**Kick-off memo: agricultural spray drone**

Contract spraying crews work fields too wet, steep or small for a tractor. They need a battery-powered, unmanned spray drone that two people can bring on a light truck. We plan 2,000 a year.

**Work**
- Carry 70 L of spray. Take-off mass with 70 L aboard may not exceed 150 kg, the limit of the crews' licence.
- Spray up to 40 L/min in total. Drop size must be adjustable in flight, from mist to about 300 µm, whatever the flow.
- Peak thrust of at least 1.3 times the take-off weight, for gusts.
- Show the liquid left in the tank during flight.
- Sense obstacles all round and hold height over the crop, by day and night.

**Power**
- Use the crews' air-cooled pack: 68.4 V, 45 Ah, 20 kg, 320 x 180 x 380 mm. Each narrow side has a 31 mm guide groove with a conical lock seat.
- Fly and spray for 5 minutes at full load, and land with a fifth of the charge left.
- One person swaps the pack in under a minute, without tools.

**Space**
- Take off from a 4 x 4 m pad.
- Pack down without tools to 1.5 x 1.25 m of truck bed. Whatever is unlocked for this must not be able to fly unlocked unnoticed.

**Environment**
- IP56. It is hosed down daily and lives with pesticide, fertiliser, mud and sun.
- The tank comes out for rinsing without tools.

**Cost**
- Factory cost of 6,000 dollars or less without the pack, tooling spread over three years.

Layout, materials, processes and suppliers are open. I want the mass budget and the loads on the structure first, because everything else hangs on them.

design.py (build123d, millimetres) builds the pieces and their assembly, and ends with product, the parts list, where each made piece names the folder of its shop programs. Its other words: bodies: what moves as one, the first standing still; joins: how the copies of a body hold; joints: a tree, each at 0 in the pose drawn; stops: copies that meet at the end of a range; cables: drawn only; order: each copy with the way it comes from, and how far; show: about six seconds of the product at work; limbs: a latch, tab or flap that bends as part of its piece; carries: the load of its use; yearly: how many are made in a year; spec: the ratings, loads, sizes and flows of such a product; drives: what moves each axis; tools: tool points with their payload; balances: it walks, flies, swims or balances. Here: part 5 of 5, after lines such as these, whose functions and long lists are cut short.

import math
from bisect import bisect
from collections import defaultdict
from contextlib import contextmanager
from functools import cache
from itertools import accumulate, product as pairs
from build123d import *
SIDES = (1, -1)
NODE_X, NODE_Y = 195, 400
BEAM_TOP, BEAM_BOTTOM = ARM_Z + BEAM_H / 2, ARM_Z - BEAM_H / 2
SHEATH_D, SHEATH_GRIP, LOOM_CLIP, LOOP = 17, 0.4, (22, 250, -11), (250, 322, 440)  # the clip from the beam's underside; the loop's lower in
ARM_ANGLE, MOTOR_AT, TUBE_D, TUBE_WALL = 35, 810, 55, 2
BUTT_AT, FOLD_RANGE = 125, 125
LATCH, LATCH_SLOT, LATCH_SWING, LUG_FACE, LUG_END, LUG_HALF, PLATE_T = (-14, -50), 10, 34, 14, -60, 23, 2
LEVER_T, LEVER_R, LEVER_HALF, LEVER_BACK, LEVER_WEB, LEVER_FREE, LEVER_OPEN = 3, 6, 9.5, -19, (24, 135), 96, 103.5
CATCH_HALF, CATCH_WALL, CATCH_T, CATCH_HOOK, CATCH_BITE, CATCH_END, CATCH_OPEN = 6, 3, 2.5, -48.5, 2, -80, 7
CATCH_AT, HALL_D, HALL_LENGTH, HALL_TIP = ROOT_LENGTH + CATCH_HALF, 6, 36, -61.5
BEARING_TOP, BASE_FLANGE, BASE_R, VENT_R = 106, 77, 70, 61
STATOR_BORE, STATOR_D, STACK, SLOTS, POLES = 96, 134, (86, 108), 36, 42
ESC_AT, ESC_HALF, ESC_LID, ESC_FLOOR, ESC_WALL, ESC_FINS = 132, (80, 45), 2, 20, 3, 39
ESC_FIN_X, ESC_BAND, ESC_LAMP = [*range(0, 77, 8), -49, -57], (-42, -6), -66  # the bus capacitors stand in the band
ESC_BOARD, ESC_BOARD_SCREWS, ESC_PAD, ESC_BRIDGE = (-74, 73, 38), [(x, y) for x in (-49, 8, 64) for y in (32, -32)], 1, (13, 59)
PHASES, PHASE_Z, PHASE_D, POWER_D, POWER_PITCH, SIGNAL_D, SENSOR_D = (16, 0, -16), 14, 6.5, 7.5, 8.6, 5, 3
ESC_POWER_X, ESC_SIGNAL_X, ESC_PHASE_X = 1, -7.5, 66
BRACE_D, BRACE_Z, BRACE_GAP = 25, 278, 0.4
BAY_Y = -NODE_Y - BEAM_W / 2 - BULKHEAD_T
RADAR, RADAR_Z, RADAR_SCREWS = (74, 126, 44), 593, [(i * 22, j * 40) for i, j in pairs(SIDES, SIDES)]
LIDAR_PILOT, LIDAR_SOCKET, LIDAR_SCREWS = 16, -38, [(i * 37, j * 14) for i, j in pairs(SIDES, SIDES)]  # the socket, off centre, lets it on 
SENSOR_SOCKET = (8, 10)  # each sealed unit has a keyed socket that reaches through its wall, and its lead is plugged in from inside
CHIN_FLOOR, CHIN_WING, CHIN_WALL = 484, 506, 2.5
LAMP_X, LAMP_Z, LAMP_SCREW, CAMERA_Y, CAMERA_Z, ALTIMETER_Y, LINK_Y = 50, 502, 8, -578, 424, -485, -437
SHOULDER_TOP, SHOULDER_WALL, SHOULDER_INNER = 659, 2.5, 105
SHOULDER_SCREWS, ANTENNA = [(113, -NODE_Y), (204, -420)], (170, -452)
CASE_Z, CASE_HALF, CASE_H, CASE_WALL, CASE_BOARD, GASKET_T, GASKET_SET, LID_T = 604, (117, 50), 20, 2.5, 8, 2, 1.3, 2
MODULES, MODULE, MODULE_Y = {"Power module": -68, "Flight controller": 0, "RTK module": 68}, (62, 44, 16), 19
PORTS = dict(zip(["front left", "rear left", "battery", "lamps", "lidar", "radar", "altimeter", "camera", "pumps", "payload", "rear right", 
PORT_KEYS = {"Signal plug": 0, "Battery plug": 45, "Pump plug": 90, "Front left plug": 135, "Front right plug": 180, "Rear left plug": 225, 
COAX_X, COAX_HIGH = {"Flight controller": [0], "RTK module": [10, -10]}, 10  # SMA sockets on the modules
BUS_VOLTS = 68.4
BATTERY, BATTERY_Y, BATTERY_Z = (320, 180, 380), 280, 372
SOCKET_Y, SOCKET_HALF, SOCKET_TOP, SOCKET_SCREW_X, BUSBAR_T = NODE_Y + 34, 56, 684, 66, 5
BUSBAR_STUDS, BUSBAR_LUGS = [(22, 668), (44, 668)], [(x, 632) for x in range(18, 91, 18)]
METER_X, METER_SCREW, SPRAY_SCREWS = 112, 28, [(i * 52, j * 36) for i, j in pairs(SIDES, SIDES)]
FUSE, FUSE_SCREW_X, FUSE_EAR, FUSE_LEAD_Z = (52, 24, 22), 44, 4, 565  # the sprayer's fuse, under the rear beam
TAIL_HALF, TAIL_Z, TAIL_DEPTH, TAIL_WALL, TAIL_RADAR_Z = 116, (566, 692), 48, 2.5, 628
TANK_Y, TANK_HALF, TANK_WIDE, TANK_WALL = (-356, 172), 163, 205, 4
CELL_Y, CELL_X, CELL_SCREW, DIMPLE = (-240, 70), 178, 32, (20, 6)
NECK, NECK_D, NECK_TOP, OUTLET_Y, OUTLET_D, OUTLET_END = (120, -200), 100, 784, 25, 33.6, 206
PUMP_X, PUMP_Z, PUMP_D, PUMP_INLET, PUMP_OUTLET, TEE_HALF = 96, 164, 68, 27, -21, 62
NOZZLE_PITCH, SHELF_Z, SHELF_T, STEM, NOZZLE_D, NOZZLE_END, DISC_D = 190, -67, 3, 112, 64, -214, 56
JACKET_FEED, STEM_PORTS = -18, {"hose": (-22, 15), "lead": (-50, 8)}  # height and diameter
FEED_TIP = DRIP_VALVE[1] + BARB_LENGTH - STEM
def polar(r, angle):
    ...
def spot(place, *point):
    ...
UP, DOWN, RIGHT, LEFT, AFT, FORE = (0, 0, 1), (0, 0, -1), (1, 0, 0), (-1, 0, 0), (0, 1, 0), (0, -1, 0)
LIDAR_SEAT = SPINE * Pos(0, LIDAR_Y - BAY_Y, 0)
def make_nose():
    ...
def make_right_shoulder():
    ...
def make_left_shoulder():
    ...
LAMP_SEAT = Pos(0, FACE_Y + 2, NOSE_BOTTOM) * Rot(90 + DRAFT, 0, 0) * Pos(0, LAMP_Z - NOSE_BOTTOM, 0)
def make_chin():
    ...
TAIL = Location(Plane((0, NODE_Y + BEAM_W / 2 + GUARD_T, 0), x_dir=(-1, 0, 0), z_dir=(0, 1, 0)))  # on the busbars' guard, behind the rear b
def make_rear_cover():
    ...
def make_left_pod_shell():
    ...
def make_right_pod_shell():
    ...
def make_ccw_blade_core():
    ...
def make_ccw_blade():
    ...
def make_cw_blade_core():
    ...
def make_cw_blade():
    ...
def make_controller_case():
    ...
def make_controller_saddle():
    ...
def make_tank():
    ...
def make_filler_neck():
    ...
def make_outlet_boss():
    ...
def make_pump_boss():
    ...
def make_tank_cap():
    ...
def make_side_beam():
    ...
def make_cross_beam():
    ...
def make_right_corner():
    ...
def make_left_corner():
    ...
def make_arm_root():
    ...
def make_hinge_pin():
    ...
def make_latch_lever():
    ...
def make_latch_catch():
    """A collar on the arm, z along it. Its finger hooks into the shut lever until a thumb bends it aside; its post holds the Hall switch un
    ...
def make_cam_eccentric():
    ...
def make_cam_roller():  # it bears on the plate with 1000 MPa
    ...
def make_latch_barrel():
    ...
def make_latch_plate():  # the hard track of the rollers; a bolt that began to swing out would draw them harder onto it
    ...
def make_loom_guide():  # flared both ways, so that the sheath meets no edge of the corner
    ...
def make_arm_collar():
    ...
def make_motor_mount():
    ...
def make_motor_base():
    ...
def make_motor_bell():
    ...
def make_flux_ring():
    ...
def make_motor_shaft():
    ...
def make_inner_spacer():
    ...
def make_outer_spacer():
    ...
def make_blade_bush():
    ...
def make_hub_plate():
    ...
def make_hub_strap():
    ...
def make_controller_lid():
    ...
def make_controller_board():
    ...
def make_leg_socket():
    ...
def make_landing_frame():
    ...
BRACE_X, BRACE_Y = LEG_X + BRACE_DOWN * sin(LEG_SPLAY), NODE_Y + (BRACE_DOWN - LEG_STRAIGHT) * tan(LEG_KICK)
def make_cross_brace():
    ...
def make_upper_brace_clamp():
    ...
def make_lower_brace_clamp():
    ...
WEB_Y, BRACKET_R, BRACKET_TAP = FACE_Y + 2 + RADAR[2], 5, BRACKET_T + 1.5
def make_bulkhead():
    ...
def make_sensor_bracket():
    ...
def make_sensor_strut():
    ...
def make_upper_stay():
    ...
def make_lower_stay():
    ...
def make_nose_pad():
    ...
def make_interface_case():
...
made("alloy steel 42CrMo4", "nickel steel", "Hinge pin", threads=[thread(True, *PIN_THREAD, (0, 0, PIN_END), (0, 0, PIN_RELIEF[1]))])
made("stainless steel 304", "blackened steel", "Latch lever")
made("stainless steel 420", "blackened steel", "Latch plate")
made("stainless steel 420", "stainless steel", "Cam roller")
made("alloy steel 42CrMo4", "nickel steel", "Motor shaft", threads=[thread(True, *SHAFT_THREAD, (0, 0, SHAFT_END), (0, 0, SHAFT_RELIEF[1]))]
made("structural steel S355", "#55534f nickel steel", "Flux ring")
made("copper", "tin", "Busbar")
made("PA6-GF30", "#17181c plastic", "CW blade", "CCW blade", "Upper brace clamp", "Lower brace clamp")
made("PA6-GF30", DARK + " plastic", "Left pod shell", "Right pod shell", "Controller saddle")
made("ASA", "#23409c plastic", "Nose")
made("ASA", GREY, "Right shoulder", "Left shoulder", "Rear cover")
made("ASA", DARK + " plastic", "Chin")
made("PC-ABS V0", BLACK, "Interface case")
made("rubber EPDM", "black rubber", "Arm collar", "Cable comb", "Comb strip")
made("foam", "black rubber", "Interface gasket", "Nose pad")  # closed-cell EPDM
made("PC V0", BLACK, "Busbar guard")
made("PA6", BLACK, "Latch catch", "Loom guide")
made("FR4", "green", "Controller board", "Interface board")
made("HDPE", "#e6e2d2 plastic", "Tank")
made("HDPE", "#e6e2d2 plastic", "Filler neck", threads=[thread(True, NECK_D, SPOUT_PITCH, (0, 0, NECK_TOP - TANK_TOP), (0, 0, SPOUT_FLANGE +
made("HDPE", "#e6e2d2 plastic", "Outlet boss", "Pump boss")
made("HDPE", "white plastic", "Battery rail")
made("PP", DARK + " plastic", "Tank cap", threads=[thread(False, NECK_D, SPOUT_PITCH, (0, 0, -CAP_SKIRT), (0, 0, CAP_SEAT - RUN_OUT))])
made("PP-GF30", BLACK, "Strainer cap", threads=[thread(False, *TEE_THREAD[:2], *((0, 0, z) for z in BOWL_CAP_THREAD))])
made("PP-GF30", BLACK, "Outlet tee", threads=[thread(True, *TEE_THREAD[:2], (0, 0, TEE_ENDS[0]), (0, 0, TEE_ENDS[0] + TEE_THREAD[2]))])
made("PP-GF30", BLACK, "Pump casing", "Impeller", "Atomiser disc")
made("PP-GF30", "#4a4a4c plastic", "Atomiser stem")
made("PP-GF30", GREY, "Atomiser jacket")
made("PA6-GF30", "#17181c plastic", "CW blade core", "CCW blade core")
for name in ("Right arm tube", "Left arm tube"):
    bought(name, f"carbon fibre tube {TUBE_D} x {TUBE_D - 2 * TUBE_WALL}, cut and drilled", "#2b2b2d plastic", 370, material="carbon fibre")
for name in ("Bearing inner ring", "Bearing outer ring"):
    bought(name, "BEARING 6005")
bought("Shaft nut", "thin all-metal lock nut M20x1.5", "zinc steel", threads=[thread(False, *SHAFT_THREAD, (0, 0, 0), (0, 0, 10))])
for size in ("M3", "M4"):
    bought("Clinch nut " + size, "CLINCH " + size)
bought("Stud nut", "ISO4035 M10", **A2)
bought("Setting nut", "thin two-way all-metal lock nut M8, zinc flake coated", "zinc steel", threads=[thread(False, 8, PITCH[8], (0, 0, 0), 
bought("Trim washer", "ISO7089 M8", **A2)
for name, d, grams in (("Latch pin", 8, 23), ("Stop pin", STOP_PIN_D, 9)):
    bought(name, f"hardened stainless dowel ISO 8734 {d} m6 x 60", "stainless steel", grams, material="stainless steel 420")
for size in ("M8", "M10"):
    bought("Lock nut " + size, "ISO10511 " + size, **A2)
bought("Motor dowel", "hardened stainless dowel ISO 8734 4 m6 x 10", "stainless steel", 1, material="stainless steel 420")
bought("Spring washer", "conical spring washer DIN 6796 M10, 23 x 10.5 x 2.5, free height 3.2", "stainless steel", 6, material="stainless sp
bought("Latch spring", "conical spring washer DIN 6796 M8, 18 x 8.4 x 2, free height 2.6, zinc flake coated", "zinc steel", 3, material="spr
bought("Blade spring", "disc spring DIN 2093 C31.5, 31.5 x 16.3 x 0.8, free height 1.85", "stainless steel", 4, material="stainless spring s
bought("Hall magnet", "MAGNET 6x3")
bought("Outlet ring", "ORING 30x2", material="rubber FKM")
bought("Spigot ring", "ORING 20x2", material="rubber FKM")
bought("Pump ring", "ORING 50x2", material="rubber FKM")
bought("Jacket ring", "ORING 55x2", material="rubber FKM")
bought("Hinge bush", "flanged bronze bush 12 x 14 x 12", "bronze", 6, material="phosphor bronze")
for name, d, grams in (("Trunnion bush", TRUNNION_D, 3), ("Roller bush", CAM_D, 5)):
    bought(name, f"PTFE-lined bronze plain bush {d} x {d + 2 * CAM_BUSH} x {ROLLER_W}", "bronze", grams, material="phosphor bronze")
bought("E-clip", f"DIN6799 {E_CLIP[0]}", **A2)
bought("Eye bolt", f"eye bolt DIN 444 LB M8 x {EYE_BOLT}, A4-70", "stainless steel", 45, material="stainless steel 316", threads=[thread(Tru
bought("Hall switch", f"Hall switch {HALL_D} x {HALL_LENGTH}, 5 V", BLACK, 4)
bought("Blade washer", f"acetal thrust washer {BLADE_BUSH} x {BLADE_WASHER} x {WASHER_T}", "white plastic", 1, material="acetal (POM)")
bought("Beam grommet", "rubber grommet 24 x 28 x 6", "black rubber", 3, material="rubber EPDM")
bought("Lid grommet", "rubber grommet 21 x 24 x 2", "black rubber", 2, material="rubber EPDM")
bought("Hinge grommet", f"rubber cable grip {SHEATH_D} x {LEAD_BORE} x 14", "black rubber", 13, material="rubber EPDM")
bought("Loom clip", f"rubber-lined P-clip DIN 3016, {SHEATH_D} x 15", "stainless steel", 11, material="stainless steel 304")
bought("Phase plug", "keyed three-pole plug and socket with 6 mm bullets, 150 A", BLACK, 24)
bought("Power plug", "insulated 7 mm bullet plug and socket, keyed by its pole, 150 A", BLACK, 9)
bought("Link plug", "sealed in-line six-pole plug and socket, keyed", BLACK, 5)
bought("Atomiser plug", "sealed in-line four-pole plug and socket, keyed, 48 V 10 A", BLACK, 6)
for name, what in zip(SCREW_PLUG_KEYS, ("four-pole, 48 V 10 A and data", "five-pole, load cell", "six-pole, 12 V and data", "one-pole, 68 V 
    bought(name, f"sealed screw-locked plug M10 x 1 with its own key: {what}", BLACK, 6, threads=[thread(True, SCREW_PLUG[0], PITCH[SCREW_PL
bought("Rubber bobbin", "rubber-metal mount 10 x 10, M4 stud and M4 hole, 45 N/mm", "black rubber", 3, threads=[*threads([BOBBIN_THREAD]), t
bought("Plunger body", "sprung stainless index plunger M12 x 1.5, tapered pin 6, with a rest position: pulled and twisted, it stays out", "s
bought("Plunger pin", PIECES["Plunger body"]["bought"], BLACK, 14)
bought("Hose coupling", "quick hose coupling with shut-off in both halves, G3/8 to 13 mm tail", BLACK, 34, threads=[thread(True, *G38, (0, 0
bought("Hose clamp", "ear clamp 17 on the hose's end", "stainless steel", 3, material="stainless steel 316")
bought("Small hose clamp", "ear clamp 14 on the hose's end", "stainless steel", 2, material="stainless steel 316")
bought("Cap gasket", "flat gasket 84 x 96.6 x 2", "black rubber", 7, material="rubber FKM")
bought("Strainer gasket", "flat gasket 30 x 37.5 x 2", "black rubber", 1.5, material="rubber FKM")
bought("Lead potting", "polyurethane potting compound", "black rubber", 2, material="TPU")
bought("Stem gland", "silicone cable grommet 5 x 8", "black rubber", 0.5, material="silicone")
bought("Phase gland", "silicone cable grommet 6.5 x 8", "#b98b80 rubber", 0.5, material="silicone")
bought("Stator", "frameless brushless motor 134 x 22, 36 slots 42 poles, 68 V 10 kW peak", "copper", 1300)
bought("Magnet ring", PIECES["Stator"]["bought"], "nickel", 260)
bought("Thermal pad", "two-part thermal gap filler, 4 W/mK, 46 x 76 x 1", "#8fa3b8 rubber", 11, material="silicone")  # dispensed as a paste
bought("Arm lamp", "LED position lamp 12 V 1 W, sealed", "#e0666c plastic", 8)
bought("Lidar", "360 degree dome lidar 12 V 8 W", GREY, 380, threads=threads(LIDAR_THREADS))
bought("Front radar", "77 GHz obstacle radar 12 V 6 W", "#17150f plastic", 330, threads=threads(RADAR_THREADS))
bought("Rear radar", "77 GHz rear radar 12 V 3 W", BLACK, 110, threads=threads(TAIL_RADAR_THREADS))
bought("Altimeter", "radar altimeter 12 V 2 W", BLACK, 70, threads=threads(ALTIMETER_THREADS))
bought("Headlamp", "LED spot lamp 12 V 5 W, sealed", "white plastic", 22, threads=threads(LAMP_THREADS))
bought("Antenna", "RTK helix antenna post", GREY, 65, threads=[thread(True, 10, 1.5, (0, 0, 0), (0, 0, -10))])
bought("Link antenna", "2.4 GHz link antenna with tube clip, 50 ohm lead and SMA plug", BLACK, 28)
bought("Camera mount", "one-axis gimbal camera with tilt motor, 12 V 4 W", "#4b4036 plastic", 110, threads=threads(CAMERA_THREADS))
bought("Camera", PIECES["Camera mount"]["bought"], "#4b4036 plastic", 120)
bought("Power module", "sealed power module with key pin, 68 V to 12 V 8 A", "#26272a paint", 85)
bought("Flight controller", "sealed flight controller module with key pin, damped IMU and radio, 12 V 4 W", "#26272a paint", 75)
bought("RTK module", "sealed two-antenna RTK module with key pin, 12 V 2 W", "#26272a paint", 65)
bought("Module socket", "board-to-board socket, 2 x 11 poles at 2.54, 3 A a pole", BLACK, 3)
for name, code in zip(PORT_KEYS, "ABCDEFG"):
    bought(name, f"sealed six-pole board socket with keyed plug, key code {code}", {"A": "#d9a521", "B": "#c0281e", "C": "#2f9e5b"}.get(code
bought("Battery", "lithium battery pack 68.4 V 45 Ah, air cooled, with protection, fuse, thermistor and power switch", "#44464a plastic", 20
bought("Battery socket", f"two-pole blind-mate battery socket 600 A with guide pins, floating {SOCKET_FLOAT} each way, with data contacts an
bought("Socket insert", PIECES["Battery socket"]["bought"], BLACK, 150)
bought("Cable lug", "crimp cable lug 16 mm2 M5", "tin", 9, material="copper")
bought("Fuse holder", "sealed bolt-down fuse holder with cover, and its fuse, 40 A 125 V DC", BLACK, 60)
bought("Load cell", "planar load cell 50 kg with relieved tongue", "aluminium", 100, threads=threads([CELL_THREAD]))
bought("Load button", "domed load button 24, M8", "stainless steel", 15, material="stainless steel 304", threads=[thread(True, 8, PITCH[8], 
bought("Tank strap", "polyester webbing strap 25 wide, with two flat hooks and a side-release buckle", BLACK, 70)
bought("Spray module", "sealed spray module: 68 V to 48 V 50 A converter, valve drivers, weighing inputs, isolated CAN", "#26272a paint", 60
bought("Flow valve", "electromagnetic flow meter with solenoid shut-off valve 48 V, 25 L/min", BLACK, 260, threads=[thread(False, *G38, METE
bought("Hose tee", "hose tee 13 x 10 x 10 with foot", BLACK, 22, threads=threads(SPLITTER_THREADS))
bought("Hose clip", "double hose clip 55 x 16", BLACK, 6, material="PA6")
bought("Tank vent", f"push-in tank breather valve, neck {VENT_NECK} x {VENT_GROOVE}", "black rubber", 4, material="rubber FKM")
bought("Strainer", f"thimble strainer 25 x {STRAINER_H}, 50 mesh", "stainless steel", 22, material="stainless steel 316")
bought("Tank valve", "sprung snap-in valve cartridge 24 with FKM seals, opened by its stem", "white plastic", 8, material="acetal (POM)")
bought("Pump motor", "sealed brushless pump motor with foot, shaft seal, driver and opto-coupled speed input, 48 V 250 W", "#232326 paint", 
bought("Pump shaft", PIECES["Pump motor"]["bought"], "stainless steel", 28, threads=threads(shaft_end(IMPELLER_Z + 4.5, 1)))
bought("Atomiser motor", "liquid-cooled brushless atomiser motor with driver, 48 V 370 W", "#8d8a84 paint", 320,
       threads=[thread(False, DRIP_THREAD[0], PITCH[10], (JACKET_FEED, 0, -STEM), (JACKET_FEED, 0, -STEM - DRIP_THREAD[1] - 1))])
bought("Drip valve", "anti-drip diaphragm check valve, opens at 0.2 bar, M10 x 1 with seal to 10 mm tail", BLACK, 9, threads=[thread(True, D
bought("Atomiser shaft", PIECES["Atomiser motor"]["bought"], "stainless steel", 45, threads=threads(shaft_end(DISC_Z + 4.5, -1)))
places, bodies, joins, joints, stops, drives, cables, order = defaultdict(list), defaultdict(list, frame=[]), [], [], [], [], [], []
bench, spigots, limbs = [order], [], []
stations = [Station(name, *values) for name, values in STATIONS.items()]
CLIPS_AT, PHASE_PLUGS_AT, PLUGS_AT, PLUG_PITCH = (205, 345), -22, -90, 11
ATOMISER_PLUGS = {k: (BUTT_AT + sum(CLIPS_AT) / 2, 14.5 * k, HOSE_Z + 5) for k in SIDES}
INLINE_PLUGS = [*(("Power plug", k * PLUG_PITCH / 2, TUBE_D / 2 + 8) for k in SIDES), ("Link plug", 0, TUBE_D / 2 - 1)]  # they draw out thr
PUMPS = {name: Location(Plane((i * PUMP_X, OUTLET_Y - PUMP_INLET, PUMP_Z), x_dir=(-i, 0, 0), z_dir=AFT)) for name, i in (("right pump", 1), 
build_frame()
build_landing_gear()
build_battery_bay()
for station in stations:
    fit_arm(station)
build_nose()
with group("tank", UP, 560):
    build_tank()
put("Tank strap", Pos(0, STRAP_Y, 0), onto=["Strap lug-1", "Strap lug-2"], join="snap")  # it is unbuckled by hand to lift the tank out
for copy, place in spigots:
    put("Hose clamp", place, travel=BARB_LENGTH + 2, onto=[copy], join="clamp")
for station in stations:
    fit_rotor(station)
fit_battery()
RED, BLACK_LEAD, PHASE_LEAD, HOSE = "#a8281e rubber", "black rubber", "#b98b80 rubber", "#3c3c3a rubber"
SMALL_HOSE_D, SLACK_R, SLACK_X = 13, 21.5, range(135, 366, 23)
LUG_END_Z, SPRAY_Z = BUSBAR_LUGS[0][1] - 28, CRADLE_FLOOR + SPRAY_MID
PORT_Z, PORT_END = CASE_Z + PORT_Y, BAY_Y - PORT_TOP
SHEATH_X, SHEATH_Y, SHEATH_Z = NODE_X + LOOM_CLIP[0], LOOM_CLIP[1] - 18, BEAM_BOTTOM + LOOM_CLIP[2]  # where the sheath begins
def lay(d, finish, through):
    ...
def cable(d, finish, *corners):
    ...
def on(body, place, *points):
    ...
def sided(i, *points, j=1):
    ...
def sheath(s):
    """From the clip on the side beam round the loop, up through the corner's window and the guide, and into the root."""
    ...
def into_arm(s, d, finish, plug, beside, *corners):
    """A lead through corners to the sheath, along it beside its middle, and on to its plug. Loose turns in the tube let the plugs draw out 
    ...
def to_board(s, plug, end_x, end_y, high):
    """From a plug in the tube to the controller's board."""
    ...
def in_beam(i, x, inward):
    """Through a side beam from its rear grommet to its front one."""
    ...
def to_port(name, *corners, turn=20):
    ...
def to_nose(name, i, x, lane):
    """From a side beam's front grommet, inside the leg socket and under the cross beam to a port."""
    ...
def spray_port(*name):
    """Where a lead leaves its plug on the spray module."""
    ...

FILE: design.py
def wire_arm(s):
    i, j, lugs = s.i, s.j, [x for x, z in BUSBAR_LUGS]
    lay(SHEATH_D, BLACK_LEAD, sheath(s))
    for k in SIDES:  # k = 1: the lead from the busbar on the arm's own side
        x, finish, lane, beside = i * k * lugs[(3 if k > 0 else 1) + (j > 0)], RED if i * k > 0 else BLACK_LEAD, -4 * k, -k * POWER_D / 2
        high, entry = (538.5 if j > 0 else 557.5) + 4.5 * k, SHEATH_X + beside
        z = high if k > 0 else high + 4.5 * (i - 1)
        run = [(x, LUG_Y, LUG_END_Z), (x, LUG_Y, z), (x, 384, z), *sided(i, (150, 384, high), (NODE_X + lane, 335, high - 1.5))]
        if j > 0:
            run += sided(i, (entry, SHEATH_Y - 24, SHEATH_Z - 53), (entry, SHEATH_Y - 24, SHEATH_Z))
        else:
            run += [*in_beam(i, lane, 4), (i * entry, 16 - SHEATH_Y, SHEATH_Z)]
        into_arm(s, POWER_D, finish, i * k < 0, (i * beside, 0, 0), *run)
        cable(POWER_D, finish, *to_board(s, i * k < 0, ESC_POWER_X, POWER_PITCH / 2 * i * k, 0))
    cable(SIGNAL_D, BLACK_LEAD, *to_board(s, 2, ESC_SIGNAL_X, 0, 5))
    (name, y, depth), entry = INLINE_PLUGS[2], (i * SHEATH_X, j * (SHEATH_Y - 17), SHEATH_Z + j * SIGNAL_D)
    if j > 0:
        signal = [entry, *in_beam(i, 3.5, -4.5), *to_nose(s.name, i, 3.5, 1)]
    else:
        signal = to_port(s.name, entry, *sided(i, (SHEATH_X, 17 - SHEATH_Y, 528), (186, -340, 528), (128, -376, 528), (128, PORT_END - 18, 528)), turn=18)
    into_arm(s, SIGNAL_D, BLACK_LEAD, 2, (0, 0, j * SIGNAL_D), *signal[::-1])
    cable(SENSOR_D, BLACK_LEAD, *on(s.arm, s.root, (CATCH_AT, HALL_TIP + HALL_LENGTH, 0), (CATCH_AT, 0, 0)), *on(s.arm, s.esc, (PLUGS_AT - 60, y, -depth), (PLUGS_AT - PLUG_CORE, y, -depth)))
    side = s.top * (TUBE_D / 2 + PHASE_Z)
    for z, angle, reach in zip(PHASES, (20, 0, -20), (56, 60, 62)):
        x, y = polar(VENT_R, angle * -s.top)
        cable(PHASE_D, PHASE_LEAD, *on(s.arm, s.pod, (-ESC_AT + ESC_PHASE_X, -side, z), (PHASE_PLUGS_AT - PLUG_CORE, -side, z)))
        cable(PHASE_D, PHASE_LEAD, *on(s.arm, s.pod, (PHASE_PLUGS_AT + PLUG_CORE, -side, z), (reach, -side, z), (x, y, 42 + z), (x, y, STACK[0] - 6)))
    cable(SENSOR_D, BLACK_LEAD, *on(s.arm, s.esc, (ESC_LAMP, 0, ESC_FLOOR + ESC_WALL), (ESC_LAMP, 0, ESC_FLOOR - ESC_PAD)))


def wire_sprayer(s):
    i, tee_z = s.i, SHELF_Z + SPLITTER_Z
    valve, outlet = Pos(i * METER_X, BATTERY_Y, CRADLE_FLOOR), PUMPS["right pump" if i > 0 else "left pump"]
    inlet, out = spot(valve, *METER_IN[:2], METER_IN[2] - COUPLING[1]), spot(valve, *METER_OUT)
    cable(HOSE_D, HOSE, spot(outlet, PUMP_OUTLET, 0, OUTLET_TOP), spot(outlet, PUMP_OUTLET, 0, 120), (*inlet[:2], PUMP_Z), inlet)

    def under_arm(v, z):
        return [spot(s.along, 130, v, z - 130), *on(s.arm, s.along, (BUTT_AT + 135, v, z), (BUTT_AT + CLIPS_AT[1] + 30, v, z))]

    cable(HOSE_D, HOSE, out, (out[0], 480, out[2]), *under_arm(0, HOSE_Z), *on(s.arm, s.shelf, (i * 90, 80, tee_z), (0, 80, tee_z), (0, 26, tee_z)))
    hose_z, lead_z = (z for z, d in STEM_PORTS.values())
    for k, nozzle in zip(SIDES, s.nozzles):
        cable(SMALL_HOSE_D, HOSE, *on(s.arm, nozzle, (NOZZLE_PITCH / 2 - 32, 0, hose_z), (JACKET_FEED, 0, hose_z), (JACKET_FEED, 0, FEED_TIP)))
        (u, v, z), (x, y, end) = ATOMISER_PLUGS[i * k], spray_port("atomiser", i, k)
        *rise, last = under_arm(v, z)
        cable(SIGNAL_D, BLACK_LEAD, (x, y, end), (x, y, end - 18), (x, 360, end - 18), (out[0] + v, 488, out[2] + 6), *rise, *on(s.arm, s.along, (u - PLUG_CORE, v, z)))
        cable(SIGNAL_D, BLACK_LEAD, *on(s.arm, s.along, (u + PLUG_CORE, v, z)), last, *on(s.arm, s.shelf, (i * 100, 58 + 4 * i * k, SHELF_Z + lead_z), (k * 44, 58 + 4 * i * k, SHELF_Z + lead_z)),
              *on(s.arm, nozzle, (NOZZLE_PITCH / 2 - 44, 0, lead_z), (8, 0, lead_z), (8, 0, -STEM)))
    cable(SIGNAL_D, BLACK_LEAD, (i * (METER_X - 20), BATTERY_Y, SPRAY_Z), spray_port("valve", i))
    x, y, end = spray_port("pump", i)
    cable(SIGNAL_D + 1, BLACK_LEAD, *sided(i, (PUMP_X - PUMP_D / 2, -50, PUMP_Z), (38, -50, PUMP_Z), (38, -10, PUMP_Z + 26), (38, 120, PUMP_Z + 26)), (x, y, end - 24), (x, y, end))
    nose = TANK_Y[0] - 6
    cable(SENSOR_D + 1, BLACK_LEAD, *to_port("pumps", spot(outlet, 0, 0, PUMP_END - SCREW_PLUG[2]), *sided(i, (PUMP_X, -130, PUMP_Z), (48, nose, 258), (66, nose, 340), (60, nose, 440), (94, -400, 536)),
                                           *sided(i, (94, -524, 536)), (PORTS["pumps"] - 8, -524, 550), turn=54))
    for k, y in enumerate(CELL_Y):
        x, back, end = 222 + 4 * k, 200 - 4 * k, spray_port("cell", i, k)
        cable(SENSOR_D, BLACK_LEAD, *sided(i, (NODE_X + 14, y, BEAM_TOP + 6), (x, y, BEAM_TOP + 6), (x, y, 596), (x, back - 70, 596), (180, back, SPRAY_Z)), (end[0], back, SPRAY_Z), end)
    lug = i * BUSBAR_LUGS[0][0]
    if i > 0:
        cable(POWER_D, RED, (lug, LUG_Y, LUG_END_Z), (lug, LUG_Y, FUSE_LEAD_Z), (lug, NODE_Y + FUSE[1] / 2, FUSE_LEAD_Z))
        cable(POWER_D, RED, (lug, NODE_Y, BEAM_BOTTOM - FUSE[2]), (lug, NODE_Y, SPRAY_Z), spray_port("supply", i))
    else:
        cable(POWER_D, BLACK_LEAD, (lug, LUG_Y, LUG_END_Z), (lug, LUG_Y, SPRAY_Z), spray_port("supply", i))


def wire_nose():
    stub, low = SENSOR_SOCKET[1], CHIN_FLOOR + 20
    lidar, z, face = spot(LIDAR_SEAT, LIDAR_SOCKET, 0, -stub), CASE_Z + MODULE_Y, BAY_Y - CASE_H - GASKET_SET - LID_T - MODULE[2] - COAX_HIGH
    cable(SIGNAL_D, BLACK_LEAD, *to_port("lidar", lidar, (*lidar[:2], 690), (lidar[0], -520, 620), turn=40))
    cable(SIGNAL_D, BLACK_LEAD, *to_port("radar", (0, WEB_Y + stub, RADAR_Z), (0, WEB_Y + 40, RADAR_Z), turn=40))
    for name, y, x, turn in (("altimeter", ALTIMETER_Y, 42, 18), ("camera", CAMERA_Y, 50, 50)):
        cable(SENSOR_D, BLACK_LEAD, *to_port(name, (0, y, CHIN_FLOOR + stub), (0, y, low), (x, y, low), (x, PORT_END - turn, 545), (PORTS[name], PORT_END - turn, 562), turn=turn))
    x, y = MODULES["Flight controller"], PORT_END - 32
    cable(SENSOR_D, BLACK_LEAD, (0, -BRACE_Y, BRACE_Z + 22), (0, -BRACE_Y, 400), (0, LINK_Y, 450), (0, LINK_Y, low), (58, LINK_Y + 3, low), (58, y, 545), (54, y, 600), (x, y, z), (x, face, z))
    for i in SIDES:
        lamp, x, y = [spot(LAMP_SEAT, i * LAMP_X, 0, -deep) for deep in (stub, 30)], MODULES["RTK module"] + COAX_X["RTK module"][i < 0], face - 15 + 3 * i
        cable(SENSOR_D, BLACK_LEAD, *to_port("lamps", *lamp, *([(-42, -590, low + 6)] if i > 0 else []), (-46 + 3 * i, -560, 545), turn=44 + 8 * i))
        cable(SENSOR_D, BLACK_LEAD, (i * ANTENNA[0], ANTENNA[1], SHOULDER_TOP - 10), (i * ANTENNA[0], ANTENNA[1], z), (i * 130, y, z + 4 * (i < 0)), (x, y, z), (x, face, z))
    cable(SIGNAL_D, BLACK_LEAD, spot(TAIL, 0, TAIL_RADAR_Z, TAIL_DEPTH - stub), (0, LUG_Y, TAIL_RADAR_Z), (0, LUG_Y, SPRAY_Z), spray_port("radar"))
    cable(SIGNAL_D, BLACK_LEAD, spray_port("link"), (0, 189, SPRAY_Z), (180, 189, SPRAY_Z), *in_beam(1, -3.5, -4.5), *to_nose("payload", 1, -3.5, 2))
    x = BATTERY_LEAD_X
    cable(SIGNAL_D, RED, (-SOCKET_HALF, 427, 668), (x, LUG_Y, 668), (x, LUG_Y, 570), (x, 376, 570), (-154, 376, 570), (-191, 340, 569), *in_beam(-1, -3.5, -4.5), *to_nose("battery", -1, -3.5, 2))


for station in stations:
    wire_arm(station)
    if station.j > 0:
        wire_sprayer(station)
wire_nose()

if __name__ == "__main__":
    assembly = Compound(children=[
        *[place * make_cross_beam() for place in places["Cross beam"]],  # Cross beam
        *[place * make_right_corner() for place in places["Right corner"]],  # Right corner
        *[place * make_screw("ISO7380", 6, 50) for place in places["Button screw M6x50"]],  # Button screw M6x50
        *[place * make_lock_nut(6) for place in places["Lock nut M6"]],  # Lock nut M6
        *[place * make_left_corner() for place in places["Left corner"]],  # Left corner
        *[place * make_side_beam() for place in places["Side beam"]],  # Side beam
        *[place * make_beam_grommet() for place in places["Beam grommet"]],  # Beam grommet
        *[place * make_leg_socket() for place in places["Leg socket"]],  # Leg socket
        *[place * make_screw("ISO4762", 8, 20) for place in places["Cap screw M8x20"]],  # Cap screw M8x20
        *[place * make_screw("ISO4762", 6, 12) for place in places["Cap screw M6x12"]],  # Cap screw M6x12
        *[place * make_landing_frame() for place in places["Landing frame"]],  # Landing frame
        *[place * make_screw("ISO7380", 5, 45) for place in places["Button screw M5x45"]],  # Button screw M5x45
        *[place * make_lock_nut(5) for place in places["Lock nut M5"]],  # Lock nut M5
        *[place * make_cross_brace() for place in places["Cross brace"]],  # Cross brace
        *[place * make_link_antenna() for place in places["Link antenna"]],  # Link antenna
        *[place * make_upper_brace_clamp() for place in places["Upper brace clamp"]],  # Upper brace clamp
        *[place * make_lower_brace_clamp() for place in places["Lower brace clamp"]],  # Lower brace clamp
        *[place * make_screw("TAPPING", 4.2, 16) for place in places["Tapping screw 4.2x16"]],  # Tapping screw 4.2x16
        *[place * make_battery_cradle() for place in places["Battery cradle"]],  # Battery cradle
        *[place * make_clinch_nut_m4() for place in places["Clinch nut M4"]],  # Clinch nut M4
        *[place * make_cradle_bearer() for place in places["Cradle bearer"]],  # Cradle bearer
        *[place * make_spray_module() for place in places["Spray module"]],  # Spray module
        *[place * make_flow_valve() for place in places["Flow valve"]],  # Flow valve
        *[place * make_hose_coupling() for place in places["Hose coupling"]],  # Hose coupling
        *[place * make_screw("ISO4762", 4, 10) for place in places["Cap screw M4x10"]],  # Cap screw M4x10
        *[place * make_screw_plug(SCREW_PLUG_KEYS["Bus plug"]) for place in places["Bus plug"]],  # Bus plug
        *[place * make_screw_plug(SCREW_PLUG_KEYS["Supply plug"]) for place in places["Supply plug"]],  # Supply plug
        *[place * make_screw_plug(SCREW_PLUG_KEYS["Spray plug"]) for place in places["Spray plug"]],  # Spray plug
        *[place * make_screw_plug(SCREW_PLUG_KEYS["Cell plug"]) for place in places["Cell plug"]],  # Cell plug
        *[place * make_screw("ISO7380", 6, 10) for place in places["Button screw M6x10"]],  # Button screw M6x10
        *[place * make_battery_rail() for place in places["Battery rail"]],  # Battery rail
        *[place * make_screw("TAPPING", 4.2, 13) for place in places["Tapping screw 4.2x13"]],  # Tapping screw 4.2x13
        *[place * make_load_cell() for place in places["Load cell"]],  # Load cell
        *[place * make_screw("ISO7380", 5, 20) for place in places["Button screw M5x20"]],  # Button screw M5x20
        *[place * make_tank_shoe() for place in places["Tank shoe"]],  # Tank shoe
        *[place * make_load_button() for place in places["Load button"]],  # Load button
        *[place * make_strap_lug() for place in places["Strap lug"]],  # Strap lug
        *[place * make_fuse_holder() for place in places["Fuse holder"]],  # Fuse holder
        *[place * make_battery_socket() for place in places["Battery socket"]],  # Battery socket
        *[place * make_socket_insert() for place in places["Socket insert"]],  # Socket insert
        *[place * make_busbar_guard() for place in places["Busbar guard"]],  # Busbar guard
        *[place * make_comb_strip() for place in places["Comb strip"]],  # Comb strip
        *[place * make_screw("ISO4762", 5, 14) for place in places["Cap screw M5x14"]],  # Cap screw M5x14
        *[place * make_busbar() for place in places["Busbar"]],  # Busbar
        *[place * make_cable_lug() for place in places["Cable lug"]],  # Cable lug
        *[place * make_screw("ISO4762", 5, 8) for place in places["Cap screw M5x8"]],  # Cap screw M5x8
        *[place * make_rear_cover() for place in places["Rear cover"]],  # Rear cover
        *[place * make_cable_comb() for place in places["Cable comb"]],  # Cable comb
        *[place * make_rear_radar() for place in places["Rear radar"]],  # Rear radar
        *[place * make_screw("ISO4762", 3, 8) for place in places["Cap screw M3x8"]],  # Cap screw M3x8
        *[place * make_screw("ISO4762", 4, 50) for place in places["Cap screw M4x50"]],  # Cap screw M4x50
        *[place * make_lock_nut(4) for place in places["Lock nut M4"]],  # Lock nut M4
        *[place * make_loom_guide() for place in places["Loom guide"]],  # Loom guide
        *[place * make_loom_clip() for place in places["Loom clip"]],  # Loom clip
        *[place * make_hinge_grommet() for place in places["Hinge grommet"]],  # Hinge grommet
        *[place * make_arm_root() for place in places["Arm root"]],  # Arm root
        *[place * make_latch_plate() for place in places["Latch plate"]],  # Latch plate
        *[place * make_hinge_bush() for place in places["Hinge bush"]],  # Hinge bush
        *[place * make_right_arm_tube() for place in places["Right arm tube"]],  # Right arm tube
        *[place * make_latch_catch() for place in places["Latch catch"]],  # Latch catch
        *[place * make_hall_switch() for place in places["Hall switch"]],  # Hall switch
        *[place * make_arm_collar() for place in places["Arm collar"]],  # Arm collar
        *[place * make_power_plug() for place in places["Power plug"]],  # Power plug
        *[place * make_link_plug() for place in places["Link plug"]],  # Link plug
        *[place * make_motor_mount() for place in places["Motor mount"]],  # Motor mount
        *[place * make_motor_dowel() for place in places["Motor dowel"]],  # Motor dowel
        *[place * make_motor_base() for place in places["Motor base"]],  # Motor base
        *[place * make_stator() for place in places["Stator"]],  # Stator
        *[place * make_bearing_outer_ring() for place in places["Bearing outer ring"]],  # Bearing outer ring
        *[place * make_bearing_inner_ring() for place in places["Bearing inner ring"]],  # Bearing inner ring
        *[place * make_outer_spacer() for place in places["Outer spacer"]],  # Outer spacer
        *[place * make_inner_spacer() for place in places["Inner spacer"]],  # Inner spacer
        *[place * make_motor_bell() for place in places["Motor bell"]],  # Motor bell
        *[place * make_motor_shaft() for place in places["Motor shaft"]],  # Motor shaft
        *[place * make_flux_ring() for place in places["Flux ring"]],  # Flux ring
        *[place * make_magnet_ring() for place in places["Magnet ring"]],  # Magnet ring
        *[place * make_shaft_nut() for place in places["Shaft nut"]],  # Shaft nut
        *[place * make_screw("ISO4762", 6, 20) for place in places["Cap screw M6x20"]],  # Cap screw M6x20
        *[place * make_screw("ISO4762", 5, 75) for place in places["Cap screw M5x75"]],  # Cap screw M5x75
        *[place * make_controller_case() for place in places["Controller case"]],  # Controller case
        *[place * make_arm_lamp() for place in places["Arm lamp"]],  # Arm lamp
        *[place * make_phase_gland() for place in places["Phase gland"]],  # Phase gland
        *[place * make_thermal_pad() for place in places["Thermal pad"]],  # Thermal pad
        *[place * make_controller_board() for place in places["Controller board"]],  # Controller board
        *[place * make_controller_lid() for place in places["Controller lid"]],  # Controller lid
        *[place * make_lid_grommet() for place in places["Lid grommet"]],  # Lid grommet
        *[place * make_lead_potting() for place in places["Lead potting"]],  # Lead potting
        *[place * make_controller_saddle() for place in places["Controller saddle"]],  # Controller saddle
        *[place * make_screw("ISO7380", 5, 16) for place in places["Button screw M5x16"]],  # Button screw M5x16
        *[place * make_phase_plug() for place in places["Phase plug"]],  # Phase plug
        *[place * make_left_pod_shell() for place in places["Left pod shell"]],  # Left pod shell
        *[place * make_right_pod_shell() for place in places["Right pod shell"]],  # Right pod shell
        *[place * make_hinge_pin() for place in places["Hinge pin"]],  # Hinge pin
        *[place * make_spring_washer() for place in places["Spring washer"]],  # Spring washer
        *[place * make_lock_nut(10) for place in places["Lock nut M10"]],  # Lock nut M10
        *[place * make_latch_lever() for place in places["Latch lever"]],  # Latch lever
        *[place * make_hall_magnet() for place in places["Hall magnet"]],  # Hall magnet
        *[place * make_latch_barrel() for place in places["Latch barrel"]],  # Latch barrel
        *[place * make_cam_eccentric() for place in places["Cam eccentric"]],  # Cam eccentric
        *[place * make_trunnion_bush() for place in places["Trunnion bush"]],  # Trunnion bush
        *[place * make_cam_roller() for place in places["Cam roller"]],  # Cam roller
        *[place * make_roller_bush() for place in places["Roller bush"]],  # Roller bush
        *[place * make_e_clip() for place in places["E-clip"]],  # E-clip
        *[place * make_eye_bolt() for place in places["Eye bolt"]],  # Eye bolt
        *[place * make_setting_nut() for place in places["Setting nut"]],  # Setting nut
        *[place * make_latch_spring() for place in places["Latch spring"]],  # Latch spring
        *[place * make_lock_nut(8) for place in places["Lock nut M8"]],  # Lock nut M8
        *[place * make_latch_pin() for place in places["Latch pin"]],  # Latch pin
        *[place * make_stop_pin() for place in places["Stop pin"]],  # Stop pin
        *[place * make_left_arm_tube() for place in places["Left arm tube"]],  # Left arm tube

        *[place * make_hose_clip() for place in places["Hose clip"]],  # Hose clip
        *[place * make_nozzle_bracket() for place in places["Nozzle bracket"]],  # Nozzle bracket
        *[place * make_hose_tee() for place in places["Hose tee"]],  # Hose tee
        *[place * make_hose_clamp() for place in places["Hose clamp"]],  # Hose clamp
        *[place * make_small_hose_clamp() for place in places["Small hose clamp"]],  # Small hose clamp
        *[place * make_atomiser_motor() for place in places["Atomiser motor"]],  # Atomiser motor
        *[place * make_atomiser_shaft() for place in places["Atomiser shaft"]],  # Atomiser shaft
        *[place * make_drip_valve() for place in places["Drip valve"]],  # Drip valve
        *[place * make_jacket_ring() for place in places["Jacket ring"]],  # Jacket ring
        *[place * make_atomiser_jacket() for place in places["Atomiser jacket"]],  # Atomiser jacket
        *[place * make_atomiser_stem() for place in places["Atomiser stem"]],  # Atomiser stem
        *[place * make_stem_gland() for place in places["Stem gland"]],  # Stem gland
        *[place * make_screw("TAPPING", 2.9, 16) for place in places["Tapping screw 2.9x16"]],  # Tapping screw 2.9x16
        *[place * make_rubber_bobbin() for place in places["Rubber bobbin"]],  # Rubber bobbin
        *[place * make_atomiser_disc() for place in places["Atomiser disc"]],  # Atomiser disc
        *[place * make_screw("ISO7380", 4, 12) for place in places["Button screw M4x12"]],  # Button screw M4x12
        *[place * make_screw("ISO7380", 4, 8) for place in places["Button screw M4x8"]],  # Button screw M4x8
        *[place * make_atomiser_plug() for place in places["Atomiser plug"]],  # Atomiser plug
        *[place * make_bulkhead() for place in places["Bulkhead"]],  # Bulkhead
        *[place * make_nose_pad() for place in places["Nose pad"]],  # Nose pad
        *[place * make_interface_case() for place in places["Interface case"]],  # Interface case
        *[place * make_interface_board() for place in places["Interface board"]],  # Interface board
        *[place * make_port_plug(PORT_KEYS["Front left plug"]) for place in places["Front left plug"]],  # Front left plug
        *[place * make_port_plug(PORT_KEYS["Rear left plug"]) for place in places["Rear left plug"]],  # Rear left plug
        *[place * make_port_plug(PORT_KEYS["Battery plug"]) for place in places["Battery plug"]],  # Battery plug
        *[place * make_port_plug(PORT_KEYS["Signal plug"]) for place in places["Signal plug"]],  # Signal plug
        *[place * make_port_plug(PORT_KEYS["Pump plug"]) for place in places["Pump plug"]],  # Pump plug
        *[place * make_port_plug(PORT_KEYS["Rear right plug"]) for place in places["Rear right plug"]],  # Rear right plug
        *[place * make_port_plug(PORT_KEYS["Front right plug"]) for place in places["Front right plug"]],  # Front right plug
        *[place * make_module_socket() for place in places["Module socket"]],  # Module socket
        *[place * make_screw("TAPPING", 2.9, 8) for place in places["Tapping screw 2.9x8"]],  # Tapping screw 2.9x8
        *[place * make_interface_gasket() for place in places["Interface gasket"]],  # Interface gasket
        *[place * make_interface_lid() for place in places["Interface lid"]],  # Interface lid
        *[place * make_clinch_nut_m3() for place in places["Clinch nut M3"]],  # Clinch nut M3
        *[place * make_screw("TAPPING", 2.9, 13) for place in places["Tapping screw 2.9x13"]],  # Tapping screw 2.9x13
        *[place * make_power_module() for place in places["Power module"]],  # Power module
        *[place * make_flight_controller() for place in places["Flight controller"]],  # Flight controller
        *[place * make_rtk_module() for place in places["RTK module"]],  # RTK module
        *[place * make_sensor_bracket() for place in places["Sensor bracket"]],  # Sensor bracket
        *[place * make_front_radar() for place in places["Front radar"]],  # Front radar
        *[place * make_sensor_strut() for place in places["Sensor strut"]],  # Sensor strut
        *[place * make_upper_stay() for place in places["Upper stay"]],  # Upper stay
        *[place * make_lower_stay() for place in places["Lower stay"]],  # Lower stay
        *[place * make_screw("ISO4762", 4, 16) for place in places["Cap screw M4x16"]],  # Cap screw M4x16
        *[place * make_screw("ISO4762", 4, 20) for place in places["Cap screw M4x20"]],  # Cap screw M4x20
        *[place * make_screw("ISO4762", 5, 10) for place in places["Cap screw M5x10"]],  # Cap screw M5x10
        *[place * make_screw("ISO4762", 4, 8) for place in places["Cap screw M4x8"]],  # Cap screw M4x8
        *[place * make_screw("ISO4762", 4, 55) for place in places["Cap screw M4x55"]],  # Cap screw M4x55
        *[place * make_chin() for place in places["Chin"]],  # Chin
        *[place * make_headlamp() for place in places["Headlamp"]],  # Headlamp
        *[place * make_altimeter() for place in places["Altimeter"]],  # Altimeter
        *[place * make_camera_mount() for place in places["Camera mount"]],  # Camera mount
        *[place * make_camera() for place in places["Camera"]],  # Camera
        *[place * make_nose() for place in places["Nose"]],  # Nose
        *[place * make_lidar() for place in places["Lidar"]],  # Lidar
        *[place * make_right_shoulder() for place in places["Right shoulder"]],  # Right shoulder
        *[place * make_antenna() for place in places["Antenna"]],  # Antenna
        *[place * make_stud_nut() for place in places["Stud nut"]],  # Stud nut
        *[place * make_left_shoulder() for place in places["Left shoulder"]],  # Left shoulder
        *[place * make_tank() for place in places["Tank"]],  # Tank
        *[place * make_filler_neck() for place in places["Filler neck"]],  # Filler neck
        *[place * make_outlet_boss() for place in places["Outlet boss"]],  # Outlet boss
        *[place * make_pump_boss() for place in places["Pump boss"]],  # Pump boss
        *[place * make_tank_valve() for place in places["Tank valve"]],  # Tank valve
        *[place * make_outlet_ring() for place in places["Outlet ring"]],  # Outlet ring
        *[place * make_outlet_tee() for place in places["Outlet tee"]],  # Outlet tee
        *[place * make_pump_casing() for place in places["Pump casing"]],  # Pump casing
        *[place * make_spigot_ring() for place in places["Spigot ring"]],  # Spigot ring
        *[place * make_pump_plate() for place in places["Pump plate"]],  # Pump plate
        *[place * make_strainer() for place in places["Strainer"]],  # Strainer
        *[place * make_strainer_gasket() for place in places["Strainer gasket"]],  # Strainer gasket
        *[place * make_strainer_cap() for place in places["Strainer cap"]],  # Strainer cap
        *[place * make_pump_motor() for place in places["Pump motor"]],  # Pump motor
        *[place * make_pump_shaft() for place in places["Pump shaft"]],  # Pump shaft
        *[place * make_pump_ring() for place in places["Pump ring"]],  # Pump ring
        *[place * make_impeller() for place in places["Impeller"]],  # Impeller
        *[place * make_screw("ISO7380", 4, 10) for place in places["Button screw M4x10"]],  # Button screw M4x10
        *[place * make_screw("ISO4762", 4, 12) for place in places["Cap screw M4x12"]],  # Cap screw M4x12
        *[place * make_cap_gasket() for place in places["Cap gasket"]],  # Cap gasket
        *[place * make_tank_cap() for place in places["Tank cap"]],  # Tank cap
        *[place * make_tank_vent() for place in places["Tank vent"]],  # Tank vent
        *[place * make_tank_strap() for place in places["Tank strap"]],  # Tank strap
        *[place * make_hub_plate() for place in places["Hub plate"]],  # Hub plate
        *[place * make_screw("ISO7380", 8, 45) for place in places["Button screw M8x45"]],  # Button screw M8x45
        *[place * make_blade_bush() for place in places["Blade bush"]],  # Blade bush
        *[place * make_blade_washer() for place in places["Blade washer"]],  # Blade washer
        *[place * make_cw_blade_core() for place in places["CW blade core"]],  # CW blade core
        *[place * make_cw_blade() for place in places["CW blade"]],  # CW blade
        *[place * make_blade_spring() for place in places["Blade spring"]],  # Blade spring
        *[place * make_hub_strap() for place in places["Hub strap"]],  # Hub strap
        *[place * make_trim_washer() for place in places["Trim washer"]],  # Trim washer
        *[place * make_screw("ISO4762", 6, 18) for place in places["Cap screw M6x18"]],  # Cap screw M6x18
        *[place * make_ccw_blade_core() for place in places["CCW blade core"]],  # CCW blade core
        *[place * make_ccw_blade() for place in places["CCW blade"]],  # CCW blade
        *[place * make_battery() for place in places["Battery"]],  # Battery
        *[place * make_plunger_body() for place in places["Plunger body"]],  # Plunger body
        *[place * make_plunger_pin() for place in places["Plunger pin"]],  # Plunger pin
    ])

TAKE_OFF, WATER, THRUST, TURNS = 150, 76, 570, 1440


def every(joint, value):
    return {f"{s.name} {joint}": value(s) if callable(value) else value for s in stations}


show = [
    {"move": {**{d["joint"]: TURNS for d in drives}, "camera tilt": 60}, "seconds": 3, "steady": True},
    {"move": {**every("rotor", lambda s: TURNS + s.spin * (s.heading + 90 - s.azimuth) % 360), "camera tilt": 0, **every("catch", CATCH_OPEN)}, "seconds": 0.8},
    {"move": {**every("blade 1", lambda s: 90 * s.spin), **every("blade 2", lambda s: -90 * s.spin), **every("latch lever", LEVER_FREE)}, "seconds": 0.8},
    {"move": {**every("latch bolt", LATCH_SWING), **every("catch", 0)}, "seconds": 0.3},
    {"move": every("fold", FOLD_RANGE), "seconds": 1.4}]

product = {
    "name": "Agricultural spray drone", "yearly": 2000, "pieces": PIECES, "bodies": bodies, "joins": joins, "joints": joints, "stops": stops, "limbs": limbs,
    "drives": drives, "balances": True, "tools": [{"on": "Tank-1", "at": [0, sum(TANK_Y) / 2, 500], "payload_kg": WATER}],
    # Supply rails. There is no stop button: the battery's own switch and the radio's kill command open the bus.
    # 68.4 V, battery socket and busbars, 310 A in the hover, 600 A peak: a 16 mm2 pair to each speed controller, whose three phase
    #     leads (100 A steady, 150 A peak) feed the stator and whose own 12 V lights the arm lamp; a pair to the spray module (30 A, its plus fused at 40 beside the busbar);
    #     the battery cable, with the pack's data, to the power module (2 A, fused at 5 in the socket).
    # 48 V, spray module, 50 A: a cable with supply and CAN to each pump (6 A), flow valve (1 A) and atomiser (7 A).
    # 12 V, power module, 8 A, through the interface board: a cable with supply and data to the lidar, front radar, altimeter, camera with its
    #     tilt motor, headlamps and spray module. The spray module feeds the rear radar.
    #     Each speed controller has an isolated RS-485 link and an opto-coupled throttle from its arm's port, each pump an opto-coupled speed signal
    #     from the pumps' port, and the spray module isolated CAN: no signal ground lies beside a motor's return.
    # 5 V: the link's side of each controller's isolator, and each arm's Hall switch, which sees the shut latch lever, through its arm's link plug and port; the four load cells on the spray module.
    # Coaxial leads, to SMA sockets: both antenna posts to the RTK module, the link antenna to the flight controller. The motors have no brakes or encoders; each bell is its own fan.
    "cables": cables, "order": order, "show": show,
    "carries": [{"on": ["Tank-1"], "newtons": round(WATER * 9.81)}],
    "spec": {"grams": (TAKE_OFF - WATER) * 1000, "volts": BUS_VOLTS, "watts": 21000, "ip": 56,
             "flows": [*({"of": "water", "bar": 1, "in": [*NECK, NECK_TOP - 10], "out": spot(pump, PUMP_OUTLET, 0, OUTLET_TOP - 3), "bore": 8} for pump in PUMPS.values()),
                       {"of": "water", "bar": 0.5, "in": spot(stations[-1].nozzles[0], JACKET_FEED, 0, FEED_TIP - 4), "out": spot(stations[-1].nozzles[0], 5.8, 0, NOZZLE_END + 1), "bore": 3}],
             "loads": [{"on": f"Hub plate-{k + 1}", "newtons": THRUST, "way": UP} for k in range(len(stations))]},
}
